**Kick-off: anaerobic workstation**

Clinical and research microbiologists handle cultures that die in air. They want to incubate and work on them in one place, with bare hands. We will build a heated anaerobic glove box with two sleeved arm ports and a side airlock, for 100 units a year.

**Room**
- Stands in a bay 1,900 mm long. Two people roll it through doorways 900 mm wide and 2,000 mm high.
- At most 210 kg. Must not tip at 10 degrees with its doors open, as the safety standard asks.

**Work**
- The user sees the work from in front and above. Arm openings are centred 1,000 to 1,250 mm above the floor and 400 to 550 mm apart.
- They take our stock latex sleeves, made for an oval neck of 260 x 190 mm.
- Stores at least 70 Petri dishes (lids 92.5 mm across, 16 mm high). The airlock passes 40 at once.
- By hand, any clamp turns with under 1 N·m and any door moves with under 80 N.

**Atmosphere**
- Supplies: nitrogen, and mixed gas with at most 5% hydrogen, both at 2.5 bar in 6 mm tube.
- An airlock cycle leaves under 5% of the air, uses at most 75 litres of gas and takes at most 5 minutes.
- The airlock's two doors must never both be open.
- Holds up to 37 °C in a 20 °C room. Cultures give off water, which must be collected.
- Chamber pressure stays between 10 mbar below and 2 mbar above the room's.

**Services and care**
- One 230 V, 13 A outlet. Inside, a BS 1363 twin socket for instruments of 200 W in all.
- Wiped daily with detergent or dilute bleach.

**Money**
- Factory cost £14,000 at most; all dedicated tooling together £20,000 at most.

Processes and suppliers are open.

The designer's answer:

**What the brief loads**

1. **Three pressure cases.** The chamber sees a few millibar, a sleeve a mild vacuum, and the airlock whatever its air exchange needs. Only the last can break a wall, so I settle it first.

**Getting the air out of the airlock**

2. **Evacuate, don't flush.** Forty dishes make four stacks of ten, 160 mm high. With a tray under them they need a box of about 31 L. Flushing it to 5% air takes 31 x ln 20 = 93 L of gas, over the 75 L limit, and hardly reaches under the lids. Drawing to 68 kPa below ambient leaves a third of the air each time. Two rounds leave 11%, three leave 3.6%. Three refills use 31 x 0.67 x 3 = 62 L. The last is mixed gas: 21 L at 5% brings 1.0 L of hydrogen, and the 0.23 L of oxygen left needs 0.46 L.

3. **20 mm sheet for the vacuum box.** The 320 x 295 mm side wall, taken as simply supported, sees 0.325 x 0.068 x 295² / 20² = 4.8 MPa. In 10 mm sheet it would be 19 MPa, too much for cemented acrylic or PVC under repeated load. The chamber stays at 10 mm, which saves mass. The wall with the inner doorway is the one to proof-test first: its opening weakens it, and it also takes the inner door's load. Its stress at the opening's corners must be worked out before that.

4. **Both doors sit where vacuum shuts them.** The outer door's 12 mm toughened glass lies over the frame's seal, so the load goes from glass to frame and not through the door. Reed switches only report which doors are shut, and would let a user open the outer one while the inner one is up. So a spring-locked switch behind the frame holds a steel tongue on the outer door, with or without mains. The control frees it only while the inner door is wedged shut, and raises the inner door only while the tongue is held. The tongue is as high as the finger lip: pulling there with 300 N loads it with 300 N, and the lock holds 1,000.

5. **The inner door rises.** A side-hinged door of the same 314 mm width would sweep the place where the tray lands. The sliding door needs a well 135 mm wide, which the 1,900 mm bay allows. It rises 221 mm and leaves 201 mm clear above the sill; tray and stacks take 163.

6. **Slide clear, then wedge.** Rubbing would wear the seal. The door hangs on four rollers in slots sloped at 7 degrees. Once it lands, its carrier runs on 29 mm and moves it 29 x sin 7° = 3.5 mm toward the wall. A 25 mm bore gas cylinder gives 491 mm² x 0.25 MPa = 123 N from the nitrogen already there.

**Bare arms without air**

7. **Two doors at each port.** The opening is 180 x 250 mm inside a 190 x 260 mm neck. A holder outside carries the sleeve; an inner door closes the port. The sleeve is evacuated by 5 kPa and refilled with nitrogen before that door opens. The inner door sits on the chamber side, where 5 kPa over 43,900 mm² presses it shut with 219 N. Outside the pane the same force would pull it open.

8. **Pedals, because both hands are in the sleeves.** A wireless footswitch with four pedals works valves and latches. A worm gear motor turns each latch shaft and holds it without power.

9. **Quarter-turn knobs.** A 7 mm sponge cord is squeezed to 5 mm. Each knob's cross pin climbs two ramps, 2.6 mm in 75 degrees, then drops 0.3 mm past the crest, so the seal's push keeps it shut. Port and airlock share the keeper.

**One box for incubating and working**

10. **One bent pane.** Front, 45 degree slope and roof are a single 10 mm clear sheet, so no joint crosses the view. A welded steel shell would need framed, sealed windows in front and slope.

11. **Gas runs behind a baffle.** Two fans drive gas down through two 125 W heaters and forward under the deck, past scrubber and catalyst. Heat loss is about 2.6 m² x 3.4 W/m²K x 17 K = 150 W.

12. **Water leaves by the relief.** A cooled aluminium plate in the back wall condenses moisture, which drains to a bubbler. Its dip tube stands 12 mm deep, so the chamber relieves at 118 Pa, or 1.2 mbar. Condensate tops it up and a standpipe keeps the level. A valve admits air at -5 mbar.

13. **A rack of five bays.** Each is 97 mm wide and takes two stacks of eight: 80 dishes.

**Standing and rolling**

14. **A welded trolley in 40 x 40 x 2 steel box.** A cross rail lies under each of the four upright walls. Castors stand at the extreme corners, against tipping. With 28 kg of contents they carry (195 + 28) / 4 = 56 kg each on average. On an uneven floor one diagonal pair can take nearly all the load, up to 223 / 2 = 112 kg each, so they are rated at 125. This puts the weight in the middle; its true place must be worked out, and stronger castors chosen if one would carry more than 125. A stainless cupboard below holds the condensate bottle.

**What £20,000 of tooling allows**

15. **Formed covers, not moulded ones.** An injection mould for the 926 mm header alone could take the whole sum. Vacuum forming needs nine simple moulds for ten different pieces. Most others are cut, bent or turned from stock.

**Making, at 100 a year**

| Family | Process | What it asks |
|---|---|---|
| Trolley | saw, weld, powder coat | square cuts, vent holes |
| Cupboard, chassis, folded brackets | laser, brake | holes clear of bends |
| Chamber, airlock | rout acrylic and PVC, cement, anneal the acrylic | round inside corners, blind threads |
| Pane, shelf | cut flat, bend hot | bend radii above the sheet's thickness, annealing |
| Shaped covers, tray, door dishes | vacuum-form 3 mm ABS, trim | draft, rounded edges |
| Port rings, holders, door frames | rout ABS plate | cutter radii |
| Knobs, bezels | turn from bar | reamed pin holes in the knobs |

**Bought:** pump, valves, regulators, gas cylinder, gear motors, torque hinges, door lock, heaters, fans, glass, seals, sleeves, castors, gauges, switches and fittings.

**Assembly**

1. Weld and coat the trolley; fit castors and cupboard.
2. Cement the chamber shell and anneal it.
3. Screw the port rings through the pane; fit inner doors and latches. Set the chamber on the trolley, then fit motors and holders.
4. Cement the airlock and fit its doors and lock; set it against the chamber over a gasket, bolt both to the trolley, then to each other. Fit the knobs.
5. Pass baffle, shelf, sachets and deck in through the left end, then close it.
6. Fit chassis, wiring, hoses and covers.
7. Add sleeves, tray and bubbler water. Test leakage, interlocks and earth.

**Check against the brief**

| Target | Verdict |
|---|---|
| 1,900 mm bay | Met: 1,719 with castor pedals swung out |
| 900 x 2,000 mm doorway | Met: 859 deep at worst, 1,766 high |
| 210 kg | Met: 195 |
| 10 degree tilt | To be tested |
| View from front and above | Met: clear front and 45 degree slope |
| Port height and spacing | Met: 1,136 and 470 mm |
| Stock sleeves | Met: 260 x 190 mm neck |
| 70 dishes stored, 40 passed | Met: 80 and 40 |
| Clamps under 1 N·m | To be tested: 0.54 estimated at the airlock, doing up |
| Doors under 80 N | To be tested: lifting the airlock door from flat takes (12 + 12.7 N·m) / 0.354 m = 70 N |
| Two gases, 2.5 bar in 6 mm tube | Met: a regulator for each, set to 2.5 bar, with 6 mm push-in inlet |
| Under 5% air, 75 L | 3.6% and 62 L worked; to be tested |
| 5 minutes | To be tested: about 3.5 estimated |
| Airlock doors never both open | To be tested: the outer one is to stay locked unless the inner one is wedged shut, which no switch senses yet; the lock holds 1,000 N against a pull of 300 |
| 37 °C | **Missed** with 200 W of instruments running: 20 + 17 x 200 / 150 = 43 °C; without them, to be tested |
| Water collected | To be tested |
| -10 to +2 mbar | Set at -5 and +1.2; to be tested at full flow |
| One outlet, 200 W inside | Met: 250 W heaters + 150 W supply + 200 W = 600 W, or 2.6 A of the outlet's 13 |
| Detergent and bleach | To be tested |
| £14,000; £20,000 tooling | Not costed: parts, labour and moulds must be priced before release; stock sheet, shared keepers and formed covers serve both limits |

**Weak spots I accept or must close**

- The lock holds the outer door but not its knobs. Someone who undoes both while the inner door is up slackens the seal, and air may leak in. How much is to be tested; if it spoils the chamber's gas, the knobs need a lock too.
- The inner door's switch trips as the door lands, before it is wedged. The last 29 mm take 29 / 50 = 0.6 s, so the control drives on for another second and only then frees the outer door. That software is still to be written. Time proves nothing if the carrier jams, so a switch must sense its lowest position; the model has none yet.
- The torque hinges hold the outer door to about 70 degrees; from there it sinks on to the porch.
- Alcohol crazes acrylic, so it must be kept off the chamber. Laboratories wipe with it all the same, and a crazed airlock could burst inward under vacuum. The airlock is therefore rigid PVC, side plates included so that it cements together, and clear in the roof under the light and in the inner door. Alcohol spares PVC, but it is a fifth heavier than the 31 kg of acrylic it replaces: 31 x 1.2 = 37 kg. The airlock is still to be proof-tested. The chamber can still craze: the buyer must be asked whether alcohol can be kept off it, or its acrylic must change.
- At 37 °C the instruments can give off 50 W more than the chamber loses. A larger condenser, finned on both faces and still to be sized and tested, must shed that too without drying out the dishes; with the instruments off, the heaters then supply 200 of their 250 W.
- The keepers are unhardened stainless steel, greased; their wear is untested. They need a life test under full seal load, and surface hardening if the ramps score.
- The drain hose must fall all the way, or water blocks it. As drawn it runs level between chamber and airlock, so its hole in the airlock's side plate must move down.

The model that follows still has the flat condenser, the level drain hose and no switch for the carrier, which hold up its release.

design.py (build123d, millimetres) builds the pieces and their assembly, and ends with product, the parts list, where each made piece names the folder of its shop programs. Its other words: bodies: what moves as one, the first standing still; joins: how the copies of a body hold; joints: a tree, each at 0 in the pose drawn; stops: copies that meet at the end of a range; followers: pushed along until they touch; springs: their two ends; cables: drawn only; order: each copy with the way it comes from, and how far; show: about six seconds of the product at work; bends: pressed aside as the other moves; carries: the load of its use; yearly: how many are made in a year; spec: the ratings, loads, sizes and flows of such a product. Part 1 of 5:

FILE: design.py
"""Anaerobic workstation with two sleeved ports and a side airlock, on its trolley."""
from math import atan, cos, degrees, radians, sin, tan

from build123d import *


# ---- Trolley and cupboard
TROLLEY_W, TROLLEY_D, BENCH = 1600, 740, 920
TUBE, TUBE_WALL, TUBE_R = 40, 2, 4
CASTOR_H, WHEEL_D, TRAIL, FOOT_T, CAP_T = 100, 75, 25, 10, 3
SWIVELS = (15, -15, -35, 0)
LEG_X, LEG_YS = (TROLLEY_W - TUBE) / 2, (TUBE / 2, TROLLEY_D - TUBE / 2)
LEG_L, LONG_L, CROSS_L = BENCH - CASTOR_H - FOOT_T - CAP_T, TROLLEY_W - 2 * TUBE, TROLLEY_D - 2 * TUBE
LOW_Z, LOW_YS = 130, (240, LEG_YS[1])
TAB_W, TAB_H, TAB_XS = 65, 54, (-586, 70)
WALL_RAIL_XS = (-725, 135, 231, 655)  # a cross rail under each of the four walls
ANCHOR_W, ANCHOR_H, ANCHOR_T, ANCHOR_HOLE, ANCHORS = 40, 26, 6, 8, [(330, 15), (670, 15)]
CUP_X, CUP_Y, CUP_Z = 321, 45, LOW_Z + TUBE / 2
CUP_W, CUP_D, CUP_H, SHEET = 866, 700, 708, 1.2
STILE, LIP, TOP_LIP, HEAD_RAIL_Z, HEAD_RAIL_H = 47, 20, 28, 627, 73
CUP_DOOR_W, CUP_DOOR_H, HINGE_GAP, KNUCKLE_Y, CUP_SWINGS = 381, 623, 3, -4, (189, 137)
CUP_HINGE_X, CUP_HINGE_ZS = CUP_W / 2 - STILE - HINGE_GAP / 2, (47, 567)
HANDLE_L, HANDLE_H, HANDLE_X, HANDLE_Z, CAM_LOCK = 104, 28, 36, 515, (107, 583)
CUP_BOLT_X, RIVET_NUT, CATCH_X, CATCH_Z, CATCH_H = 380, 9, 40, 607, 34
CAM_Z, CAM_T, TONGUE_W = -LIP - 1.2, 2, 24

# ---- Chamber. x from its middle, y from the trolley's front, z from the trolley's top
CHAMBER_X, CHAMBER_W, T, THIN = -300, 880, 10, 5  # sheet thicknesses
INSIDE = CHAMBER_W / 2 - T
PANE_Y, KNEE_Z, ROOF_Z, BEND_R = 10, 380, 570, 15
SLOPE_Y = PANE_Y + ROOF_Z - KNEE_Z
FLOOR_Z, BACK_Y, REAR_Y, UPPER_Y = 30, 660, 715, SLOPE_Y + 5
OPENING = (285, 570, 65, 525)  # module opening in each end wall
MODULE_YS, MODULE_ZS, MODULE_GAP = (270, 640), (105, 235, 365, 495), 2
BLANKING_YS, BLANKING_ZS = (305, 405, 505, 605), (55, 545)
APRON_T, APRON_H, SHOULDER_H = 4, 63, 123
DECK_Y, DECK_W, DECK_D, DECK_Z = 130, 285, 220, 55  # six tiles, each of which leaves through the airlock
BEARER_W, BEARER_XS, RIB_H, RIB_XS = 20, (-417, -143, 143, 417), 3, (-70, 70)
BEARER_H, DUCT_STOP_L = DECK_Z - FLOOR_Z - T, BEARER_XS[3] - BEARER_XS[2] - BEARER_W
DIVIDER_PITCH, DIVIDER_D, DIVIDER_H = 102, 210, 96  # bays of 97 for 90 mm Petri dishes, whose lids are 92.5
DIVIDER_XS = [(k - 3.5) * DIVIDER_PITCH for k in range(6)]
SHELF_Y, SHELF_Z, SHELF_LIP, GUSSET_X, GUSSET_H = 330, 311, 28, 140, 100
BAFFLE_H, FAN_Z, FAN_XS, HEATER_EAR, HEATER_L = 454, 400, (-150, 150), 4, 40  # fans and heaters
SOCKET, BUTTON_BOX, HUMIDISTAT, PROBE = (-331, 453), (410, 435), (356, 230), (0, 540)
BAFFLE_PILLARS = [(x, z) for x in (-165, 165) for z in (110, 280)]
ROOF_FITTINGS, FEEDTHROUGHS, LIGHT_Y = [(x, 275) for x in (20, 60, 100, 140)], [(-330, 620), (330, 620)], 235
CONDENSER, CONDENSER_T, CONDENSER_EARTH, DRAIN_DROP, MAINS_INLET, EXHAUST = (270, 320), 6, 102, 88, (-330, 700), (357, 660)
RELIEF, VACUUM_RELIEF, SOCKET_FUSE, SOCKET_BOX_D = (380, 480), (-200, 480), (-235, 700), 32
WIDE_HOSE, WIDE_BORE, WIDE_THREAD, THROAT, WIDE_BODY, WIDE_L, ELBOW_STUD = 10, 8, 10, 6.5, 17, 24, 5  # hose and fittings of the drain and the airlock's line

# ---- Ports. x toward the chamber's middle, z away from the pane
PORT_X, PORT_Z, STRAIGHT = 235, 216, 70
BORE_R, NECK_R, FLANGE_R, SEAL_R, SCREW_R = 90, 95, 118, 98, 108
GASKET_T, GASKET_GAP, RING_T, SEAL_GAP, LEAF_T, NECK_H = 1.5, 1, 13.5, 1.5, 15, 45
LEAF_Z = RING_T + SEAL_GAP
AXIS_Z = LEAF_Z + LEAF_T / 2
CORD, GROOVE_W, GROOVE_D = 7, 6.5, 3.5  # soft sponge cord, squeezed from 7 to 5 by 0.18 N a mm at most
HINGE_X, HEEL, KNUCKLE, LUG_START, LUG_END, PIN_L = -123, 13, 58.5, 58.7, 91, 50
KNOB_X, KNOB_Y, WING_R = 130, 82, 22
KNOBS = [(KNOB_X, -KNOB_Y), (KNOB_X, KNOB_Y)]
NECK_GROOVES, NECK_GROOVE_W, NECK_GROOVE_D, SKIN = (26, 35), 6, 2, 0.8
RING_SCREWS = [(round(SCREW_R * cos(radians(a)), 1), s * round(STRAIGHT / 2 + SCREW_R * sin(radians(a)), 1)) for s in (-1, 1) for a in (0, 45, 90, 135, 180)]
COUNTERBORE, CLIP_GROOVE = 8.5, (-LEAF_T - 1.1, -LEAF_T - 0.05)
BEZEL_D, BEZEL_T, SPIGOT_D, SPINDLE, KNOB_D, KNOB_H, BLADE_W, BLADE_H = 42, 6, 22, 10, 24, 18, 7, 12
KEEPER_D, KEEPER_T, KEEPER_SCREWS, CROSS_PIN, SPINDLE_END = 36, 3, [(-8, 10), (8, -10)], 4, 9.5
KEYWAY, CROSS_PIN_L, RAMP_R, RAMP_D, RAMP_TURN, COLLAR_D, COLLAR_H = 19, 20, 12, 2.6, 75, 14, 0.5
FALL_D, FALL_TURN = 0.7, 35  # past its crest each ramp falls again
DETENT = FALL_D * (90 - RAMP_TURN) / FALL_TURN
HOLDER_EASE = round(degrees((RAMP_D - DETENT) / (KNOB_X - HINGE_X)), 1)  # the part of its swing that the ramps govern
HOLDER_SWING, LEAF_PLAY = 90 - HOLDER_EASE, 0.1
THRUST_T = 0.5  # a washer at each end of the holder's knuckle
SHAFT_X, SHAFT_D, SHAFT_Z, SHAFT_L, ENGAGER_Y, ENGAGER_T, BEARING_YS = 134, 8, 59, 249, 45, 8, (70, 90)
SHAFT_Y, COUPLING_Z, MOTOR_EAR, EAR_T = PANE_Y + T + GASKET_GAP + AXIS_Z, 41, 26, 4
DRIVE_L, DRIVE_SQUARE, DRIVE_DEPTH, OUTPUT_D = 31.5, 6, 4.5, 12
SENSOR, MAGNET, REED_OFFSET = (111, 11), 10, 10  # a reed is blind at its middle, so it lies beside its magnet
DISH_R, DISH_H, DISH_SEAT, DISH_SHELF_Y = 93.5, 55, 10, 95
# The stowed sleeve's sections: height, half width, middle and half depth
SLEEVE_ROWS = [(108, 22, -6, 5), (85, 46, 3, 15), (50, 56, 13, 23), (25, 53, 14, 22), (-5, 61, 19, 25), (-40, 62, 27, 21), (-77, 57, 27, 18)]

# ---- Airlock. x from its middle
LOCK_X, LOCK_W, THICK, LOCK_IN = 447, 442, 20, 150  # wall thickness
FRAME_Y, LOCK_D, SILL_Z, CEILING_Z, FRAME_TOP = 240, 320, 85, 380, 574
BOX_Y = FRAME_Y + THICK
WELL = (BOX_Y, 650, 45, 555)  # the well in which the inner door rises
WELL_PLAY = 0.5  # behind and above it in the side plate, filled with cement
WELL_X = CHAMBER_X + CHAMBER_W / 2 + MODULE_GAP - LOCK_X
WELL_L = -LOCK_IN - THICK - WELL_X
DOORWAY, SLIDER, SLIDER_T, LIFT = (318, 568, SILL_Z, 290), (298, 612, 65, 310), 15, 250
SLIDER_X = -LOCK_IN - THICK - SEAL_GAP - SLIDER_T
ROLLER_D, ROLLER_W, ROLLER_ZS, WEDGE_L, WEDGE_ANGLE = 10, 5, (110, 265), 29, 7
CARRIER_W, CARRIER_H, CARRIER_D, CARRIER_T, CARRIER_Z = SLIDER[1] - SLIDER[0] + 2 * (ROLLER_W + 0.2), 214, 30, 3, 175
CARRIER_X, CARRIER_Y = -LOCK_IN - THICK - CARRIER_D, (SLIDER[0] + SLIDER[1]) / 2
TRACK_W, TRACK_LIP, TRACK_H, TRACK_L, TRACK_SCREWS = 12, 14, 40, 462, (-215, -195, 0, 195, 215)
TRACK_YS, TRACK_Z = [CARRIER_Y + s * ((CARRIER_W + TRACK_W) / 2 + 0.3) for s in (-1, 1)], (WELL[2] + WELL[3]) / 2
CYLINDER_X, CYLINDER_Y, CARRIAGE_L, DRIVE_PIN, END_CAP, END_CAP_L, CYLINDER_FOOT = CARRIER_X - 20, 586, 64, 10, 31, 25, 5
WELL_UNIONS, SLIDER_SENSOR = [(-270, 560), (-270, 600)], 440
DOOR_W, DOOR_T, DOOR_Z, DOOR_TOP, ARCH, PIVOT, PIVOT_Z = 438, 35, 47, 451, 33, 14, 61
DOOR_Y = FRAME_Y - SEAL_GAP
PIVOT_Y = DOOR_Y - DOOR_T + PIVOT
WINDOW, BEVEL, BEVEL_ANGLE, GLASS, GLASS_T = (-LOCK_IN, LOCK_IN, 90, 370), 24, 30, (-172, 172, 64, 402), 12
DOOR_KNOBS, DOOR_SENSOR = [(-171, 415), (171, 415)], (0, 440)
# The outer door's lock, beside the tray's way out; its slot is high, as the tongue rises while the door swings
GUARD, GUARD_SLOT, GUARD_SCREWS, TONGUE_SCREWS, TONGUE_L = (171, 447), (-10, 10, -2.5, 7.5), [(-26, 0), (26, 0)], [(-13, 0), (13, 0)], 43
SCOOP, SCOOP_RISE, SCOOP_D, LIP_Z, LIP_L, LIP_D, LIP_W = (-143, 143, 422, 436), 14, 22, 446, 60, 24, 10
BARREL_D, BARREL_L, SQUARE, HINGE_T, HINGE_HOLE, HINGE_SCREWS = 14, 35, 8, 4, 5.1, [(216, 20), (246, 20)]
LOCK_LINE, LOCK_FITTING, LOCK_RELIEF, LOCK_LIGHT_Y = (-40, 500), (40, 500), (100, 440), 330
BUBBLER_D, BUBBLER_H, BUBBLER_OUT, BUBBLER_Z, BUBBLER_SCREWS, BUBBLER_RING = 70, 110, 47, 100, (-25, 25), 40
DIP_Z, DIP, TUBES_Z, SPOUT_L, BOTTLE_H, GROMMET = 30, 12, 128, 15, 270, 14  # the relief opens at 12 mm of water
BUBBLER_Y, DIP_TUBE, VENT_TUBE, DRAIN_TUBE = BOX_Y + LOCK_D + THICK + BUBBLER_OUT, (-19, 0), (19, 0), (0, 20)
TRAY_W, TRAY_D, TRAY_H, TRAY_Y = 282, 230, 45, (DOORWAY[0] + DOORWAY[1]) / 2
RUNNER_W, RUNNER_YS, DECK_RUNNER_L, WELL_RUNNER_L = 20, (TRAY_Y - 70, TRAY_Y + 70), 268, 113  # level with the sill
TRANSFER = LOCK_X - TRAY_W / 2 - CHAMBER_X - DIVIDER_XS[-1] - THIN  # until the tray stands at the rack
PORCH_X, PORCH_W, PORCH_Y, PORCH_H = 7, 614, 5, 41
DOOR_EASE = round(degrees((RAMP_D - DETENT) / (DOOR_KNOBS[0][1] - PIVOT_Z)), 1)
DOOR_SWING = round(90 - DOOR_EASE + degrees(atan((PIVOT_Z - PIVOT - PORCH_H) / (PIVOT_Y - PORCH_Y - 9))), 1)

# ---- Covers, vacuum-formed
WALL, DRAFT, EDGE_R, SKIRT, TRIM = 3, 3, 7, 10, 0.1
CHEEK_D, CHEEK_KNEE, CHEEK_TOP = 86, (SLOPE_Y, 572), (450, 800)
PILLAR_D, PILLAR_L = 18, CHEEK_D - WALL
BAFFLE_Y = BACK_Y - PILLAR_L
CHEEK_PILLARS = [(250, 110), (250, 520), (685, 110), (685, 740)]
MIDDLE_SCREWS, LOOM_HOLE, DRAIN_HOLE, RELIEF_HOLE = [(250, 22), (300, 600), *CHEEK_PILLARS[2:]], (400, 700), (692, 220), (688, RELIEF[1])
DRAIN_OUT = DRAIN_HOLE[0] - BACK_Y - T - CONDENSER_T
HEAD_WS, HEAD_D, HEAD_Z, CREASE_Z, TOP_Z, BOSS = (926, 494), 130, 577, 692, 819, 2
BRACKET_T, BRACKET_SCREWS, TOP_SCREW_YS, REAR_SCREW_ZS = 6, [(225, 720), (225, 775)], (260, 680), (60, 420, 770)
TOP_BEARER_H = 40
LID_W, LID_D, LID_Y, LID_H, HUMP_W, CHANNEL_H, LID_DRAFT = 464, 440, 470, 27, 130, 18, 20
LID_SCREWS = [(x, y) for x in (-55, 55) for y in (-150, 150)]
LID_OPENING, BADGE_R, BADGE_Z = (300, 240), 25, 535
PANEL_T, PANEL_Z, PANEL_TOP, SMILE_R, SMILE_DROP = 2, 694, 801, 400, 27
PANEL_XS = ((-438, -104, -224), (-205, 205, 0))  # left edge, right edge, middle of the curved lower edge
LAMPS = ([(x, 773) for x in (-324, -305, -286, -187, -168, -149, -130)], [(-97, 778), *[(x, z) for z in (778, 738) for x in (-26, -7, 12, 31)]])
LAMP_COLOURS = "gggraaa" + "aaraaraag"
ROCKERS = ([(x, 715) for x in (-324, -288, -168, -149)], [*[(x, 742) for x in (-171, -152, -116, -97, -78)], (2, 703)])
GAUGES, GAUGE_DS, GAUGE_CASES, DISPLAY, ROCK = ((-377, 759), (149, 763)), (52, 63), (40, 50), (-236, 767), 14
ROCKER_Z, STEM_W, STEM_L, CONTACT_L, CONTACT_T, CONTACT_SLOPE = 1, 4, 8.4, 5.6, 0.4, 30  # inside the mains switch
CLICK_D, CLICK_WIRE, CLICK_RATE, CLICK_FREE, CLICK_L, CLICK_SEAT, CLICK_REACH = 2.4, 0.32, 2, 6, 4.5, 1.6, 8.5  # its spring and plunger

# ---- Chassis and what it carries (x, y, length, width, height)
CHASSIS_Y, CHASSIS_Z, CHASSIS_D, CHASSIS_T, CHASSIS_H, CHASSIS_LIP, CHASSIS_SCREW = 500, 610, 400, 3, 45, 20, (160, 28)
UNITS = {"Power supply": (-320, -90, 160, 100, 35), "Terminal block": (-320, 90, 90, 30, 25), "Receiver": (-110, 60, 60, 35, 15),
         "Pressure switch": (60, -160, 40, 40, 35), "Vacuum switch": (240, -160, 40, 40, 35), "Vacuum regulator": (330, -100, 40, 40, 70),
         "Valve island": (130, -30, 220, 60, 55), "Regulator": (130, 160, 45, 45, 80), "Vacuum pump": (315, 70, 170, 85, 95),
         "Nitrogen regulator": (30, 160, 45, 45, 80), "Sounder": (-110, 140, 70, 45, 30)}
REGULATORS = ("Regulator", "Nitrogen regulator")
SOLENOIDS, SOLENOID_PITCH = 11, 20
BOARD, BOARD_W, BOARD_D, BOARD_T, STANDOFF, EARTH_STUD = (-110, -90), 200, 110, 1.6, 10, (-390, 150)
BOARD_HOLES = [(x, y) for x in (-95, 0, 95) for y in (-50, 50)]
# The middle of each connector's first pair of pins; further pairs follow toward the front
HEADERS = {"supply": (-82, 47), "pump": (-46, 47), "light": (-26, 47), "motors": (26, 48), "radio": (72, 48), "lamps": (-93, 4), "loads": (-36, -6), "inputs": (93, 24)}
PIN_PITCH, LOOM_Z, DUCT_Y = 2.54, LOOM_HOLE[1], REAR_Y - 7

# ---- Footswitch, about the centre of its fan. It leans on the low rail
FOOT_X, FOOT_LEAN, FOOT_BACK, FOOT_R, FOOT_H, HOOD_R, HOOD_T = -358, 55, 117, 283, 20, 188, 12
PEDAL_ANGLES, PEDAL_R, PEDAL_Z, PEDAL_W, PEDAL_L, PEDAL_T, TAIL_W, PEDAL_TILT = (-33.75, -11.25, 11.25, 33.75), 174, 18, 62, 106, 10, 30, 4
WELL_FLOOR, SPRING_AT, SPRING_L, SPRING_WIRE, SWITCH_AT, LEDGE_AT, CELL_HOLE = 6, 66, 18.2, 1.3, 38, 88, 22
SWITCH_H, PLUNGER_H, PLUNGER_TRAVEL, HOOD_SEAT = 6.5, 2.2, 2.1, 6.5
HOOD_SCREWS, FOOT_LAMP, TRANSMITTER = [(178 * sin(radians(a)), -178 * cos(radians(a))) for a in (-22.5, 0, 22.5)], (-78, -130), (0, -136)
RUBBER_FEET = [(-120, -140), (120, -140), *((270 * sin(radians(a)), -270 * cos(radians(a))) for a in PEDAL_ANGLES)]

PITCH = {3: 0.5, 4: 0.7, 5: 0.8, 6: 1, 10: 1.5}
CLEARANCE = {3: 3.4, 4: 4.5, 5: 5.5, 6: 6.6, 12: 12.5, 20: 20.5}
UP, DOWN, FRONT, BACK, LEFT, RIGHT = (0, 0, 1), (0, 0, -1), (0, -1, 0), (0, 1, 0), (-1, 0, 0), (1, 0, 0)
ON, UNDER = (Align.CENTER, Align.CENTER, Align.MIN), (Align.CENTER, Align.CENTER, Align.MAX)
CUT, SIDES = Mode.SUBTRACT, (-1, 1)


# ================================================================ features
def facing(way, x=0, y=0, z=0):
    """A place whose z points that way; on an upright face its y points up."""
    return Location(Plane((x, y, z), {BACK: LEFT, RIGHT: BACK, LEFT: FRONT}.get(way, RIGHT), way))


def spots(points, z=0, way=UP):
    return [facing(way, x, y, z) for x, y in points]


def grid(xs, ys):
    return [(x, y) for x in xs for y in ys]


def grow(area, by):
    return area[0] - by, area[1] + by, area[2] - by, area[3] + by


def rect(x0, x1, y0, y1, r=0, mode=Mode.ADD):
    with Locations(((x0 + x1) / 2, (y0 + y1) / 2)):
        RectangleRounded(abs(x1 - x0), abs(y1 - y0), r, mode=mode) if r else Rectangle(abs(x1 - x0), abs(y1 - y0), mode=mode)


def oval(r, mode=Mode.ADD):
    SlotCenterToCenter(STRAIGHT, 2 * r, rotation=90, mode=mode)


def circles(points, d, mode=CUT):
    with Locations(*points):
        Circle(d / 2, mode=mode)


def blend(sketch, r, *points):
    """Rounds the corners of a sketch that lie nearest to the points."""
    fillet([sketch.vertices().sort_by_distance((*p, 0))[0] for p in points], r)


def block(x0, x1, y0, y1, z0, z1, mode=Mode.ADD):
    with Locations(((x0 + x1) / 2, (y0 + y1) / 2, (z0 + z1) / 2)):
        Box(abs(x1 - x0), abs(y1 - y0), abs(z1 - z0), mode=mode)


def rod(d, z0, z1, at=Location(), mode=Mode.ADD):
    with Locations(at * Pos(0, 0, z0)):
        Cylinder(d / 2, z1 - z0, align=ON, mode=mode)


def drill(places, d, depth):
    with Locations(*places):
        Cylinder(d / 2, depth, align=UNDER, mode=CUT)


def tap(places, size, depth, core=None):
    """A blind thread, and the tap drill's hole beyond it."""
    drill(places, size, depth)
    drill(places, size - PITCH[size], core or depth + 2.5 * PITCH[size])


def channel(width, legs, t, length, turn=0, r=None, more=()):
    """Sheet bent up at both ends of its width; more: further corners after the second leg."""
    x = (width - t) / 2
    with BuildSketch(Plane.XZ.rotated((0, 0, turn))) as section:
        with BuildLine():
            FilletPolyline(*[(-x, legs[0])] * bool(legs[0]), (-x if legs[0] else -width / 2, t / 2), (x, t / 2), (x, legs[1]), *more, radius=(r or t) + t / 2)
        trace(line_width=t)
    extrude(section.sketch, length / 2, dir=(sin(radians(turn)), cos(radians(turn)), 0), both=True)


def pan(w, h, lip, t=SHEET, sides=None):
    channel(w, (sides or lip,) * 2, t, h - 4 * t - 1)
    channel(h, (lip, lip), t, w - 4 * t - 1, turn=90)


def groove(z, area=None, r=0):
    """A cord's groove in the face at z: round a port, or round the area."""
    with BuildSketch(Plane.XY.offset(z)) as ring:
        for side, mode in ((GROOVE_W / 2, Mode.ADD), (-GROOVE_W / 2, CUT)):
            rect(*grow(area, side), r + side, mode) if area else oval(SEAL_R + side, mode)
    extrude(ring.sketch, GROOVE_D, both=True, mode=CUT)


def keeper_seats(points, z, room=1):
    """A keeper's recess, and under it two quadrants whose walls stop the cross pin."""
    half, reach = CROSS_PIN / 2 + 0.2, 9.4
    with BuildSketch() as swept:
        for angle in (0, 90):
            SlotCenterToCenter(2 * reach, 2 * half, rotation=angle)
        Circle(SPINDLE / 2 + 1)
        for s in SIDES:
            rect(0, s * 20, 0, s * 20)
        Circle(reach + half, mode=Mode.INTERSECT)
    for x, y in points:
        extrude(Pos(x, y, z) * swept.sketch, -SPINDLE_END - room, mode=CUT)
        drill(spots([(x + u, y + v) for u, v in KEEPER_SCREWS], z), 3, z)
    drill(spots(points, z), KEEPER_D + 0.4, KEEPER_T)


def plate(area, t, holes=(), d=0, r=0):
    with BuildPart() as p:
        with BuildSketch():
            rect(*area, r)
            if holes:
                circles(holes, d)
        extrude(amount=t)
    return p.part


def centred(w, h):
    return -w / 2, w / 2, -h / 2, h / 2


def mound(outline, height, inset, draft=DRAFT, edge=EDGE_R):
    """A drafted, round-edged rise on an outline, taken in by inset; it starts below the trim line."""
    with BuildPart() as p:
        with BuildSketch(Plane.XY.offset(-SKIRT)):
            add(outline)
            offset(amount=SKIRT * tan(radians(draft)) - inset / cos(radians(draft)))
        extrude(amount=SKIRT + height - inset, taper=draft)
        fillet(p.edges().group_by(Axis.Z)[-1], edge - inset)
    return p.part


def rounded(area, r):
    with BuildSketch() as s:
        rect(*area, r)
    return s.sketch


def shell(form, *size):
    """The sheet between a form's outside and its tool, trimmed just clear of z = 0."""
    add(form(0, *size))
    add(form(WALL, *size), mode=CUT)
    split(bisect_by=Plane.XY.offset(TRIM))


def formed(form, *size):
    with BuildPart() as p:
        shell(form, *size)
    return p.part


# ================================================================ trolley
def make_tube(length, vent=True, bolts=()):
    with BuildPart() as p:
        with BuildSketch():
            RectangleRounded(TUBE, TUBE, TUBE_R)
            RectangleRounded(TUBE - 2 * TUBE_WALL, TUBE - 2 * TUBE_WALL, TUBE_R - TUBE_WALL, mode=CUT)
        extrude(amount=length / 2, both=True)
        if vent:
            drill([facing(FRONT, 0, -TUBE / 2)], 4, TUBE_WALL)  # weld vent
        if bolts:
            drill([facing(FRONT, 0, -TUBE / 2, z) for z in bolts], RIVET_NUT, TUBE_WALL)
    return p.part


def make_leg():
    return make_tube(LEG_L, vent=False)


def make_top_rail():
    return make_tube(LONG_L)


def make_low_rail():
    return make_tube(LONG_L, False, [CUP_X + s * CUP_BOLT_X for s in SIDES])


def make_cross_rail():
    return make_tube(CROSS_L)


def make_foot_plate():
    return plate(centred(TUBE, TUBE), FOOT_T, [(0, 0)], 12, TUBE_R)  # M12 for the castor's stem


def make_leg_cap():
    return plate(centred(TUBE, TUBE), CAP_T, r=TUBE_R)


def make_retaining_tab():
    return plate((-TAB_W / 2, TAB_W / 2, 0, TAB_H), CAP_T, r=3)


def make_anchor_lug():
    """Welded on a cross rail; an end wall is bolted to it"""
    return plate((-ANCHOR_W / 2, ANCHOR_W / 2, 0, ANCHOR_H), ANCHOR_T, [(0, ANCHORS[0][1])], 6, 3)


AXLE = facing(RIGHT, 0, -TRAIL, WHEEL_D / 2 - CASTOR_H)


def make_castor_fork():
    with BuildPart() as p:
        with BuildSketch(Plane.YZ):
            Polygon((22, -14), (-32, -14), (-TRAIL - 10, -70), (-TRAIL + 8, -72), (22, -30), align=None)
        extrude(amount=19, both=True)
        block(-16, 16, -60, 60, -80, -20, CUT)
        rod(48, -16, -3)
        rod(12.1, -16, -3, mode=CUT)
        rod(8, -21, 21, AXLE)
        with Locations(Pos(0, -30, -17) * Rot(14, 0, 0)):
            Box(34, 48, 5, align=(Align.CENTER, Align.MAX, Align.MIN))  # brake pedal
    return p.part


def make_castor_wheel():
    with BuildPart() as p:
        Cylinder(WHEEL_D / 2, 30)
        fillet(p.edges().filter_by(GeomType.CIRCLE), 6)
        Cylinder(9, 31.6)
        Cylinder(4.1, 40, mode=CUT)
    return p.part


# ================================================================ cupboard
FLOOR_Y = (LIP + SHEET, CUP_D - 2 * SHEET)
CUP_BOLTS = grid((-CUP_BOLT_X, CUP_BOLT_X), [y - CUP_Y for y in LOW_YS])


def make_cupboard_side():
    with BuildPart() as p:
        channel(CUP_D, (LIP, STILE - SHEET / 2), SHEET, CUP_H - 2 * SHEET, more=[(CUP_D / 2 - LIP, STILE - SHEET / 2)])
    return p.part


def make_cupboard_top():
    with BuildPart() as p:
        pan(CUP_W + 2 * SHEET, CUP_D + 2 * SHEET, TOP_LIP)
        drill([Pos(LOCK_X - CUP_X, CUP_Y + CUP_D / 2 - BUBBLER_Y, SHEET)], GROMMET, SHEET)  # overflow hose
    return p.part


def make_cupboard_floor():
    depth = FLOOR_Y[1] - FLOOR_Y[0]
    with BuildPart() as p:
        pan(CUP_W - 2 * SHEET, depth, LIP)
        drill(spots([(x, y - sum(FLOOR_Y) / 2) for x, y in CUP_BOLTS], SHEET), CLEARANCE[6], SHEET)
    return p.part


def make_cupboard_back():
    return plate((3 - CUP_W / 2, CUP_W / 2 - 3, 0, CUP_H - 3), SHEET)


def make_head_rail():
    with BuildPart() as p:
        channel(HEAD_RAIL_H, (LIP, LIP), SHEET, CUP_W - 2 * STILE, turn=90)
    return p.part


CATCH_BRACKET_Z = HEAD_RAIL_Z + 2 * SHEET - CATCH_H / 2


def make_catch_bracket():
    """Hangs behind the head rail, and holds the magnets close to the handles"""
    with BuildPart() as p:
        channel(CATCH_H, (0, LIP), SHEET, 3 * CATCH_X, turn=90)
        drill(spots([(s * CATCH_X, CATCH_Z - CATCH_BRACKET_Z) for s in SIDES], SHEET), CLEARANCE[4], SHEET)
    return p.part


CUP_DOOR_X, CUP_DOOR_Z = CUP_HINGE_X - (HINGE_GAP + CUP_DOOR_W) / 2, 1 + CUP_DOOR_H / 2


def make_left_door():
    with BuildPart() as p:
        pan(CUP_DOOR_W, CUP_DOOR_H, LIP)
    return p.part


def make_right_door():
    with BuildPart() as p:
        add(make_left_door())
        with BuildSketch(Pos(CUP_DOOR_X - CAM_LOCK[0], CAM_LOCK[1] - CUP_DOOR_Z)):  # cam lock's 19 x 16 double flat
            Circle(9.6)
            Rectangle(16.2, 20, mode=Mode.INTERSECT)
        extrude(amount=SHEET, mode=CUT)
    return p.part


def make_door_tongue():
    """Reaches from the left door behind the right one, so that the lock holds both"""
    with BuildPart() as p:
        channel(TONGUE_W, (0, LIP - 2), CAM_T, 60)
    return p.part


def make_handle():
    with BuildPart() as p:
        channel(HANDLE_L, (HANDLE_H, HANDLE_H), 3, 18, turn=90, r=6)
    return p.part


def make_hinge_leaf(moving):
    """Half of a butt hinge, its pin along z: the fixed half has the pin and the end knuckles."""
    side = -1 if moving else 1
    with BuildPart() as p:
        block(side * 0.05, side * HINGE_GAP / 2, 0, LIP - KNUCKLE_Y - 2, -27, 27)
        rod(7, -27, 27)
        for z0, z1 in ((-27, -12), (12, 27)) if moving else ((-12.1, 12.1),):
            rod(7.4, z0, z1, mode=CUT)
        rod(4.1 if moving else 4, -27, 27, mode=CUT if moving else Mode.ADD)
    return p.part


def make_lock_body():
    with BuildPart() as p:
        rod(19, -LIP, 0)
        block(-8, 8, -10, 10, -LIP, 0, Mode.INTERSECT)
        rod(23, 0, 3)
        rod(12.1, -LIP, 3, mode=CUT)
    return p.part


def make_lock_plug():
    with BuildPart() as p:
        rod(12, CAM_Z, 3.1)
        rod(14, 3.1, 4)
        block(*centred(SQUARE, SQUARE), CAM_Z - CAM_T + 0.1, 0)
        block(-0.8, 0.8, -4, 4, -5, 4, CUT)
        drill([facing(DOWN, z=CAM_Z - CAM_T)], 4, 10)
    return p.part


def make_lock_cam():
    with BuildPart() as p:
        with BuildSketch():
            rect(-9, 54, -9, 9, 5)
            Rectangle(SQUARE + 0.2, SQUARE + 0.2, mode=CUT)
        extrude(amount=CAM_T)
    return p.part


def make_door_magnet():
    with BuildPart() as p:
        rod(13, -LIP, 0)
        drill([Location()], 4, 9)
    return p.part


# ================================================================ chamber
MODULE_BOLTS = grid(MODULE_YS, MODULE_ZS)
BLANKING_BOLTS = MODULE_BOLTS + grid(BLANKING_YS, BLANKING_ZS)
CHASSIS_SCREWS = [(CHASSIS_Y + s * CHASSIS_SCREW[0], CHASSIS_Z + CHASSIS_SCREW[1]) for s in SIDES]
TOP_TAPS = [facing(BACK, y, TOP_Z - WALL, T / 2) for y in TOP_SCREW_YS]
REAR_TAPS = [facing(RIGHT, REAR_Y, z, T / 2) for z in REAR_SCREW_ZS]
UPPER = [(UPPER_Y, TOP_Z - WALL), (REAR_Y, TOP_Z - WALL), (REAR_Y, 0)]


def make_end_wall(right):
    """The ends run on above the roof to carry the covers, and below the floor to stand on."""
    with BuildPart() as p:
        with BuildSketch() as s:
            Polygon((PANE_Y, 0), (PANE_Y, KNEE_Z), (UPPER_Y, KNEE_Z + UPPER_Y - PANE_Y), *UPPER, align=None)
            blend(s, BEND_R + T, (PANE_Y, KNEE_Z))
            blend(s, 6, (UPPER_Y, ROOF_Z))
            rect(*OPENING, 20, CUT)
            circles(BRACKET_SCREWS, 5)
            circles(CHASSIS_SCREWS + MIDDLE_SCREWS * right, 4)
            if right:
                circles(MODULE_BOLTS, CLEARANCE[6])
                circles([LOOM_HOLE], 40)
                circles([DRAIN_HOLE], 12)
                circles([RELIEF_HOLE], 18)
            else:
                circles(BLANKING_BOLTS, 5)
                circles(ANCHORS, ANCHOR_HOLE)
        extrude(amount=T, dir=UP)
        tap(TOP_TAPS + REAR_TAPS, 4, 11)
    return p.part


def make_left_wall():
    return make_end_wall(False)


def make_right_wall():
    return make_end_wall(True)


def make_pane():
    """Front, slope and roof in one sheet. z runs back from the front face, y down from the trolley's top."""
    mitre = T / 2 * tan(radians(22.5))
    with BuildPart() as p:
        with BuildSketch(Plane.YZ):
            with BuildLine():
                FilletPolyline((-FLOOR_Z, T / 2), (mitre - KNEE_Z, T / 2), (T / 2 - ROOF_Z, SLOPE_Y - PANE_Y + mitre), (T / 2 - ROOF_Z, BACK_Y + T - PANE_Y), radius=BEND_R + T / 2)
            trace(line_width=T)
        extrude(amount=INSIDE, dir=RIGHT, both=True)
        with BuildSketch():
            with Locations((-PORT_X, -PORT_Z), (PORT_X, -PORT_Z)):
                oval(BORE_R + 1)
                circles(RING_SCREWS, 8, Mode.ADD)
        extrude(amount=T, mode=CUT)
        for points, d in ((ROOF_FITTINGS + [PROBE], CLEARANCE[12]), (FEEDTHROUGHS, CLEARANCE[20])):
            drill([facing(FRONT, x, -ROOF_Z, y - PANE_Y) for x, y in points], d, T)
    return p.part


SHAFTS = [(s * (PORT_X - SHAFT_X), SHAFT_Y) for s in SIDES]
MOTOR_SCREWS = [(x + s * MOTOR_EAR, y) for x, y in SHAFTS for s in SIDES]


def make_floor():
    with BuildPart() as p:
        add(plate((-INSIDE, INSIDE, PANE_Y + T, BACK_Y), T, SHAFTS, SHAFT_D + 1))
        drill(spots(SHAFTS, 0, DOWN), 16, 5)  # seat of an 8 x 16 x 5 shaft seal
        tap(spots(MOTOR_SCREWS, 0, DOWN), 3, 6.8)
    return p.part


def make_back():
    with BuildPart() as p:
        with BuildSketch():
            rect(-INSIDE, INSIDE, FLOOR_Z, ROOF_Z - T)
            with BuildSketch(mode=Mode.PRIVATE) as window:  # its V-shaped sill leads condensate to the drain
                Polygon((-80, 80), (-80, -60), (0, -DRAIN_DROP - 4), (80, -60), (80, 80), align=None)
                fillet(window.vertices(), 8)
            add(Pos(*CONDENSER) * window.sketch, mode=CUT)
            circles([RELIEF, VACUUM_RELIEF], CLEARANCE[20])
        extrude(amount=T)
    return p.part


def make_condenser():
    with BuildPart() as p:
        add(plate(centred(200, 230), CONDENSER_T, [(0, -DRAIN_DROP)], WIDE_THREAD, 6))
        drill([Pos(0, CONDENSER_EARTH, CONDENSER_T)], 4, CONDENSER_T)  # earth screw, clear of the window
    return p.part


def make_drain_dam():
    """Keeps condensate in the sill until it reaches the drain"""
    return plate((-60, 60, -DRAIN_DROP - 12, -DRAIN_DROP + 18), THIN, r=4)


def make_top_bearer():
    return plate(centred(T, TOP_BEARER_H), 2 * INSIDE)


def make_blanking_plate():
    return plate(WELL, T, BLANKING_BOLTS, CLEARANCE[5], 6)


def make_module_gasket():
    with BuildPart() as p:
        with BuildSketch():
            rect(*WELL, 3)
            rect(*grow(WELL, -THICK), 3, CUT)
            circles(BLANKING_BOLTS, 7)
        extrude(amount=3)
    return p.part


def make_apron():
    with BuildPart() as p:
        with BuildSketch() as s:
            rect(0, CHAMBER_W / 2, 1, APRON_H)
            edges = PORT_X - KNOB_X - WING_R, PORT_X - HINGE_X + HEEL
            rect(*edges, 1, SHOULDER_H)
            blend(s, 18, *[(x, APRON_H) for x in edges])
            with Locations((PORT_X, PORT_Z)):
                oval(FLANGE_R + 2, CUT)
            rect(0, PORT_X, PORT_Z - KNOB_Y - WING_R - 3, PORT_Z, mode=CUT)
            mirror(about=Plane.YZ)
        extrude(amount=APRON_T, dir=UP)
    return p.part


def make_pillar(length=PILLAR_L):
    with BuildPart() as p:
        rod(PILLAR_D, 0, length)
        tap([Pos(0, 0, length)], 5, 15) if length > 20 else drill([Pos(0, 0, length)], 5, length)
    return p.part


SOCKET_SCREWS = [(s * 60.3, 0) for s in SIDES]  # BS 1363 twin socket


def make_baffle():
    with BuildPart() as p:
        with BuildSketch():
            rect(2 - INSIDE, INSIDE - 2, DECK_Z, DECK_Z + BAFFLE_H)
            circles(BAFFLE_PILLARS, CLEARANCE[5])
            with Locations(SOCKET):
                RectangleRounded(132, 70, 6, mode=CUT)  # clamped between the socket's plate and its box, both 146 x 86
        extrude(amount=THIN)
    return p.part


def fan_screws(size):
    return [(s * size * 5 / 12, s * size * 5 / 12) for s in SIDES] if size < 100 else grid((-52.5, 52.5), (-52.5, 52.5))


def make_fan_plate():
    with BuildPart() as p:
        with BuildSketch():
            Rectangle(2 * INSIDE - 4, PILLAR_L)
            circles([(x, 0) for x, _ in FEEDTHROUGHS], 20)  # leads and sleeve hoses
            with Locations(*[(x, 0) for x in FAN_XS]):
                Circle(28, mode=CUT)
                circles(fan_screws(60), CLEARANCE[4])
        extrude(amount=THIN)
    return p.part


def make_shelf():
    with BuildPart() as p:
        channel(BAFFLE_Y - THIN - SHELF_Y, (0, SHELF_LIP), THIN, 2 * INSIDE - 4, turn=90, r=6)
    return p.part


def make_shelf_back():
    """Cemented to shelf and gussets; two of the baffle's screws hold it"""
    return plate((2 - INSIDE, INSIDE - 2, SHELF_Z - THIN - GUSSET_H, SHELF_Z - THIN), THIN, BAFFLE_PILLARS[1::2], CLEARANCE[5])


def make_gusset():
    with BuildPart() as p:
        with BuildSketch():
            Polygon((0, 0), (-215, 0), (-215, -15), (-15, -GUSSET_H), (0, -GUSSET_H), align=None)
        extrude(amount=T, dir=UP)
    return p.part


def make_deck():
    return plate((-DECK_W / 2, DECK_W / 2, 0, DECK_D), THIN, [(0, 60)], 16, 4)  # finger hole


def make_bearer(length=2 * DECK_D):
    return plate(centred(BEARER_W, BEARER_H), length)


def make_duct_stop():
    """Shuts a side channel under the deck, so that all the gas sweeps the sachets"""
    return make_bearer(DUCT_STOP_L)


def make_sachet_rib():
    """Keeps the sachets off the wet floor"""
    return plate(centred(T, RIB_H), DECK_D)


def make_deck_runner():
    return plate(centred(RUNNER_W, SILL_Z - DECK_Z - THIN), DECK_RUNNER_L)


def make_divider():
    with BuildPart() as p:
        with BuildSketch() as s:
            rect(-DIVIDER_D, 0, 0, DIVIDER_H)
            blend(s, 15, (-DIVIDER_D, DIVIDER_H))
        extrude(amount=THIN)
    return p.part


# ================================================================ ports
def make_ring(wing, corner):
    """A ring with two hinge lugs; the notch between them stops the leaf's heel at 90 degrees."""
    stop = HINGE_X + LEAF_T / 2
    with BuildPart() as p:
        with BuildSketch() as s:
            oval(FLANGE_R)
            rect(*wing, corner)
            rect(HINGE_X - HEEL, 0, -LUG_END, LUG_END, 5)
            blend(s, 6, *grid((-100,), (-LUG_END, LUG_END)), *grid((100,), wing[2:]))
            rect(-150, stop, -LUG_START, LUG_START, mode=CUT)
            circles([(stop, s * (LUG_START - 4.25)) for s in SIDES], 8.5)  # corner reliefs
            oval(BORE_R, CUT)
        extrude(amount=RING_T)
        with BuildSketch():
            for s in SIDES:
                rect(HINGE_X - HEEL, HINGE_X + 10, s * LUG_START, s * LUG_END, 5)
        extrude(amount=LEAF_Z + LEAF_T)
        drill([facing(BACK, HINGE_X, LUG_END, AXIS_Z)], 6, 2 * LUG_END)
    return p.part


WING = (0, KNOB_X + WING_R, -KNOB_Y - WING_R, KNOB_Y + WING_R)
HEEL_STOP = SHAFT_X - LEAF_T / 2
PURGE = facing(RIGHT, HEEL_STOP, 0, RING_T / 2)


def make_outer_ring():
    with BuildPart() as p:
        add(make_ring(WING, WING_R))
        keeper_seats(KNOBS, RING_T)
        tap(spots(RING_SCREWS, 0, DOWN), 4, 9)
    return p.part


def make_inner_ring():
    with BuildPart() as p:
        add(make_ring((0, SHAFT_X + 10, -BEARING_YS[1], BEARING_YS[1]), 5))
        with BuildSketch():
            rect(HEEL_STOP, 170, -BEARING_YS[0], BEARING_YS[0], 4.5)
        extrude(amount=RING_T, mode=CUT)
        with BuildSketch():
            for s in SIDES:
                rect(SHAFT_X - 11, SHAFT_X + 10, s * BEARING_YS[0], s * BEARING_YS[1], 5)
        extrude(amount=LEAF_Z + LEAF_T)
        drill([facing(BACK, SHAFT_X, BEARING_YS[1], AXIS_Z)], SHAFT_D + 0.2, 2 * BEARING_YS[1])
        drill(spots(RING_SCREWS, RING_T), 8, COUNTERBORE)
        drill(spots(RING_SCREWS, RING_T), CLEARANCE[4], RING_T)
        tap([PURGE], 6, 14, core=40)  # sleeve vacuum and gas
    return p.part


def make_port_gasket():
    with BuildPart() as p:
        with BuildSketch():
            oval(FLANGE_R - 1)
            oval(BORE_R + 1, CUT)
            circles(RING_SCREWS, 5)
        extrude(amount=GASKET_T)
    return p.part


def make_leaf(wing, knuckle=KNUCKLE):
    """What holder and inner door share: flange, knuckle and seal groove."""
    with BuildPart() as p:
        with BuildSketch() as s:
            oval(FLANGE_R)
            rect(HINGE_X - HEEL, 0, -knuckle, knuckle)
            for side in SIDES:
                rect(-150, HINGE_X + 15, side * knuckle, side * 130, 4.5, CUT)
            if wing:
                rect(*WING, WING_R)
                blend(s, 6, *grid((100,), WING[2:]))
            oval(BORE_R, CUT)
        extrude(amount=LEAF_T)
        groove(0)
        drill([facing(way, HINGE_X, way[1] * knuckle, LEAF_T / 2) for way in (FRONT, BACK)], 6.2, 20)
    return p.part


def neck_groove(z, r, width):
    with BuildSketch(Plane.XY.offset(z)) as ring:
        oval(NECK_R + 3)
        oval(r, CUT)
    extrude(ring.sketch, width, mode=CUT)


def make_sleeve_holder():
    with BuildPart() as p:
        add(make_leaf(True, KNUCKLE - THRUST_T))
        with BuildSketch(Plane.XY.offset(LEAF_T)):
            oval(NECK_R)
            oval(BORE_R, CUT)
        extrude(amount=NECK_H - LEAF_T)
        for z in NECK_GROOVES:
            neck_groove(z, NECK_R - NECK_GROOVE_D, NECK_GROOVE_W)
        with BuildSketch(Pos(KNOB_X, 0, LEAF_T)):  # finger bar
            SlotOverall(110, 16, rotation=90)
        extrude(amount=9)
        drill(spots(KNOBS, LEAF_T), SPIGOT_D, LEAF_T)
    return p.part


def make_door_frame():
    with BuildPart() as p:
        add(make_leaf(False))
        with BuildSketch(Plane.XY.offset(DISH_SEAT)):
            oval(DISH_R + 2)  # room for the formed wall, filled with cement
        extrude(amount=LEAF_T, mode=CUT)
        drill(spots([SENSOR], 0, DOWN), MAGNET + 0.1, MAGNET)
    return p.part


def dish_form(inset):
    return mound(oval_outline(DISH_R), DISH_H, inset, edge=12)


def oval_outline(r):
    with BuildSketch() as s:
        oval(r)
    return s.sketch


def make_door_dish():
    return formed(dish_form)


def make_door_shelf():
    """Takes a stack of 90 mm Petri dishes; the hole is the finger pull."""
    with BuildPart() as p:
        with BuildSketch():
            with BuildLine():
                Polyline((-56, 62), (-56, 17), (-44, 0), (44, 0), (56, 17), (56, 62))
                ThreePointArc((56, 62), (0, 100), (-56, 62))
            make_face()
            circles([(0, 84)], 16)
        extrude(amount=THIN, dir=UP)
    return p.part


def make_keeper_blank():
    with BuildPart() as p:
        with BuildSketch():
            Circle(KEEPER_D / 2)
            Circle(SPINDLE / 2 + 1, mode=CUT)
            SlotCenterToCenter(KEYWAY, CROSS_PIN + 2, mode=CUT)
        extrude(amount=KEEPER_T)
    return p.part


def make_keeper():
    """The cross pin passes the slot, and climbs two greased helical ramps behind it to squeeze the seal. It comes to rest past their crests."""
    with BuildSketch(Plane.XZ) as section:
        rect(SPINDLE / 2, RAMP_R, -KEEPER_T, 0)
    ramp = sweep(section.sketch, Helix(RAMP_D * 360 / RAMP_TURN, RAMP_D, RAMP_R, lefthand=True), is_frenet=True)
    fall = sweep(section.sketch, Helix(FALL_D * 360 / FALL_TURN, FALL_D, RAMP_R), is_frenet=True)
    with BuildPart() as p:
        add(make_keeper_blank())
        with PolarLocations(0, 2, RAMP_TURN):
            add(ramp, mode=CUT)
            add(fall, mode=CUT)
        with Locations(*spots(KEEPER_SCREWS, KEEPER_T)):
            CounterSinkHole(CLEARANCE[3] / 2, 3.4, counter_sink_angle=90)
    return p.part


def make_bezel():
    with BuildPart() as p:
        rod(BEZEL_D, 0, BEZEL_T)
        chamfer(p.edges().sort_by(Axis.Z)[-1], 2)
        rod(SPIGOT_D - 0.1, -LEAF_T, 0)
        drill([Pos(0, 0, BEZEL_T)], SPINDLE, BEZEL_T + LEAF_T)
    return p.part

def make_knob(through):
    """A quarter-turn knob for a leaf of that thickness; z = 0 is the leaf's sealing face."""
    seat, top = through + BEZEL_T, through + BEZEL_T + KNOB_H
    with BuildPart() as p:
        rod(SPINDLE - 0.1, -SEAL_GAP - SPINDLE_END, seat)
        rod(COLLAR_D, seat, top)  # bears on the bezel close to the axis
        rod(KNOB_D, seat + COLLAR_H, top)
        chamfer([p.edges().filter_by(GeomType.CIRCLE).sort_by(Axis.Z)[k] for k in (0, -1)], 0.8)
        rod(SPINDLE, *CLIP_GROOVE, Pos(0, 0, through), CUT)
        rod(8, *CLIP_GROOVE, Pos(0, 0, through))  # groove for a DIN 6799 clip
        for s in SIDES:
            block(s * BLADE_W / 2, s * KNOB_D, -KNOB_D, KNOB_D, top - BLADE_H, top, CUT)
        drill([facing(BACK, 0, SPINDLE, DETENT - SEAL_GAP - KEEPER_T - CROSS_PIN / 2)], CROSS_PIN, 2 * SPINDLE)
    return p.part


def make_port_knob():
    return make_knob(LEAF_T)


def make_door_knob():
    return make_knob(DOOR_T)


def make_latch_shaft():
    with BuildPart() as p:
        rod(SHAFT_D, 0, SHAFT_L)
        drill([facing(FRONT, 0, -SHAFT_D, PORT_Z - SHAFT_Z + s * ENGAGER_Y) for s in SIDES], 3, 2 * SHAFT_D)
    return p.part


def make_drive_shaft():
    """Stays in the floor's seal when the motor is taken off its square, which a spanner then turns"""
    with BuildPart() as p:
        rod(SHAFT_D, 0, DRIVE_L)
        with BuildSketch(Plane.XY.offset(DRIVE_L)):
            Circle(SHAFT_D)
            Rectangle(DRIVE_SQUARE, DRIVE_SQUARE, mode=CUT)
        extrude(amount=-DRIVE_DEPTH, mode=CUT)
    return p.part


def make_engager():
    """The hook's tip draws the door in and its root presses it; the heel meets the ring when it has turned clear."""
    h = LEAF_T / 2
    with BuildPart() as p:
        with BuildSketch() as s:
            Polygon((-h, -h), (HEEL, -h), (HEEL, h), (5, 2 * h), (-34, 18), (-36, 12), (-20, h), (-h, h), align=None)
            blend(s, 2, (-h, -h), (-34, 18), (-36, 12), (-h, h))
            Circle(SHAFT_D / 2 + 0.025, mode=CUT)
        extrude(amount=ENGAGER_T)
        drill([facing(FRONT, 0, -h, ENGAGER_T / 2)], 3, 4 * h)
    return p.part


def sleeve_form(inset):
    with BuildPart() as p:
        with BuildSketch(Plane.XY.offset(-20)):
            oval(NECK_R + SKIN - inset)
        extrude(amount=20 + NECK_H + SKIN - inset)
        for z in NECK_GROOVES:
            neck_groove(z + SKIN - inset, NECK_R - NECK_GROOVE_D + SKIN - inset, NECK_GROOVE_W - 2 * (SKIN - inset))
        with BuildSketch(Plane.XY.offset(2 - inset)):
            oval(BORE_R - 1.5 + inset)
        extrude(amount=NECK_H, mode=CUT)
        for y, half, z, depth in SLEEVE_ROWS:
            with BuildSketch(facing(FRONT, 0, y - inset, z)):
                Ellipse(half - inset, depth - inset)
        loft()
    return p.part


def make_sleeve():
    with BuildPart() as p:  # stretched over the neck and stowed in the port
        add(sleeve_form(0))
        add(sleeve_form(SKIN), mode=CUT)
        neck_groove(-20, NECK_R - 1, 20 + NECK_GROOVES[0] - 4)
    return p.part


def make_cuff():
    y, half, z, depth = SLEEVE_ROWS[-1]
    with BuildPart() as p:
        with BuildSketch(facing(FRONT, 0, y, z)):
            Ellipse(half + 0.5, depth + 0.5)
            Ellipse(half - 2, depth - 2, mode=CUT)
        extrude(amount=23)
    return p.part


def make_cord(outline, d=CORD):
    """A round cord laid along an outline."""
    path = outline.wire()
    with BuildPart() as p:
        with BuildSketch(Plane(path @ 0, z_dir=path % 0)):
            Circle(d / 2)
        sweep(path=path)
    return p.part


# ================================================================ airlock
SIDE_X = LOCK_W / 2 - T
DOOR_SEAL, SLIDER_SEAL, SEAL_CORNER = grow((-LOCK_IN, LOCK_IN, SILL_Z, CEILING_Z), 10), grow(DOORWAY, 10), 22
TRACK_TAPS = grid(TRACK_YS, [TRACK_Z + z for z in TRACK_SCREWS])
BOX_ZS = SILL_Z - THICK, CEILING_Z + THICK


def make_side_plate(left):
    """Stands on a cross rail over its whole length; its toe carries the porch."""
    with BuildPart() as p:
        with BuildSketch() as s:
            toe, step = PORCH_H - WALL, FRAME_TOP + 6
            Polygon((20, 0), (20, toe), (FRAME_Y, toe), (FRAME_Y, step), (UPPER_Y, step), *UPPER, align=None)
            blend(s, 5.5, (FRAME_Y, toe), (FRAME_Y, step))
            circles(BRACKET_SCREWS, 5)
            circles(HINGE_SCREWS, HINGE_HOLE)
            if left:
                rear, top = WELL[1] + WELL_PLAY, WELL[3] + WELL_PLAY
                rect(WELL[0], rear, WELL[2], top, mode=CUT)
                circles(grid((WELL[0] + 6, rear - 6), (WELL[2], top)) + [DRAIN_HOLE], 12)
                circles([LOOM_HOLE], 40)
                circles([RELIEF_HOLE], 18)
            else:
                circles(ANCHORS, ANCHOR_HOLE)
        extrude(amount=T, dir=UP)
        tap(TOP_TAPS + REAR_TAPS, 4, 11)
    return p.part


def make_left_side_plate():
    return make_side_plate(True)


def make_right_side_plate():
    return make_side_plate(False)


def make_front_frame():
    with BuildPart() as p:
        with BuildSketch():
            rect(-SIDE_X, SIDE_X, PORCH_H - WALL, FRAME_TOP)
            rect(-LOCK_IN, LOCK_IN, SILL_Z, CEILING_Z, 7, CUT)
            circles([DOOR_SENSOR], 5)
            with Locations(GUARD):
                rect(*GUARD_SLOT, 3, CUT)
        extrude(amount=THICK)
        groove(THICK, DOOR_SEAL, SEAL_CORNER)
        keeper_seats(DOOR_KNOBS, THICK, SEAL_GAP + 1)  # vacuum draws the door down on the frame
        tap(spots([(GUARD[0] + x, GUARD[1]) for x, _ in GUARD_SCREWS], 0, DOWN), 4, 10)
        with BuildSketch(Pos(*DOOR_SENSOR, THICK)):
            RectangleRounded(28, 18, 4)
        extrude(amount=-6, mode=CUT)
    return p.part


def make_doorway_wall():
    with BuildPart() as p:
        with BuildSketch():
            rect(*WELL)
            rect(*DOORWAY, 7, CUT)
        extrude(amount=THICK)
        groove(0, SLIDER_SEAL, SEAL_CORNER)
        tap(spots(TRACK_TAPS, 0, DOWN), 4, 12)
    return p.part


def make_lock_floor(fittings=()):
    return plate((-LOCK_IN, LOCK_IN + THICK, BOX_Y, BOX_Y + LOCK_D), THICK, fittings, 6)


def make_lock_roof():
    with BuildPart() as p:
        add(make_lock_floor([LOCK_FITTING]))
        drill(spots([LOCK_LINE], THICK), WIDE_THREAD, THICK)
        drill(spots([LOCK_RELIEF], THICK), CLEARANCE[20], THICK)
    return p.part


def make_lock_wall():
    return plate((BOX_Y, BOX_Y + LOCK_D, SILL_Z, CEILING_Z), THICK)


def make_lock_back():
    with BuildPart() as p:
        add(plate((-LOCK_IN, SIDE_X, *BOX_ZS), THICK))
        tap(spots([(x, BUBBLER_Z) for x in BUBBLER_SCREWS], 0, DOWN), 4, 11)
    return p.part


def make_well_side():
    with BuildPart() as p:
        add(plate((0, WELL_L, *WELL[2:]), THICK))
        tap([facing(LEFT, 0, z, THICK / 2) for z in MODULE_ZS], 6, 15)
    return p.part


def make_well_end(unions=()):
    return plate((WELL_X, WELL_X + WELL_L, WELL[0] + THICK, WELL[1] - THICK), THICK, unions, CLEARANCE[12])


def make_well_roof():
    return make_well_end(WELL_UNIONS)


def make_well_runner():
    return plate(centred(RUNNER_W, SILL_Z - WELL[2] - THICK), WELL_RUNNER_L)


SLIDER_MAGNET = facing(FRONT, SLIDER_SENSOR, SLIDER[2], SLIDER_T / 2)
ROLLERS = [facing(way, y, z, SLIDER_T / 2) for way, y in zip((LEFT, RIGHT), SLIDER[:2]) for z in ROLLER_ZS]


def make_sliding_door():
    """Its rollers are placed from the sealing face, so the plate's thickness doesn't change the squeeze."""
    with BuildPart() as p:
        add(plate(SLIDER, SLIDER_T, r=6))
        tap(ROLLERS, 5, 13.5)
        drill([SLIDER_MAGNET], MAGNET + 0.1, MAGNET)
    return p.part
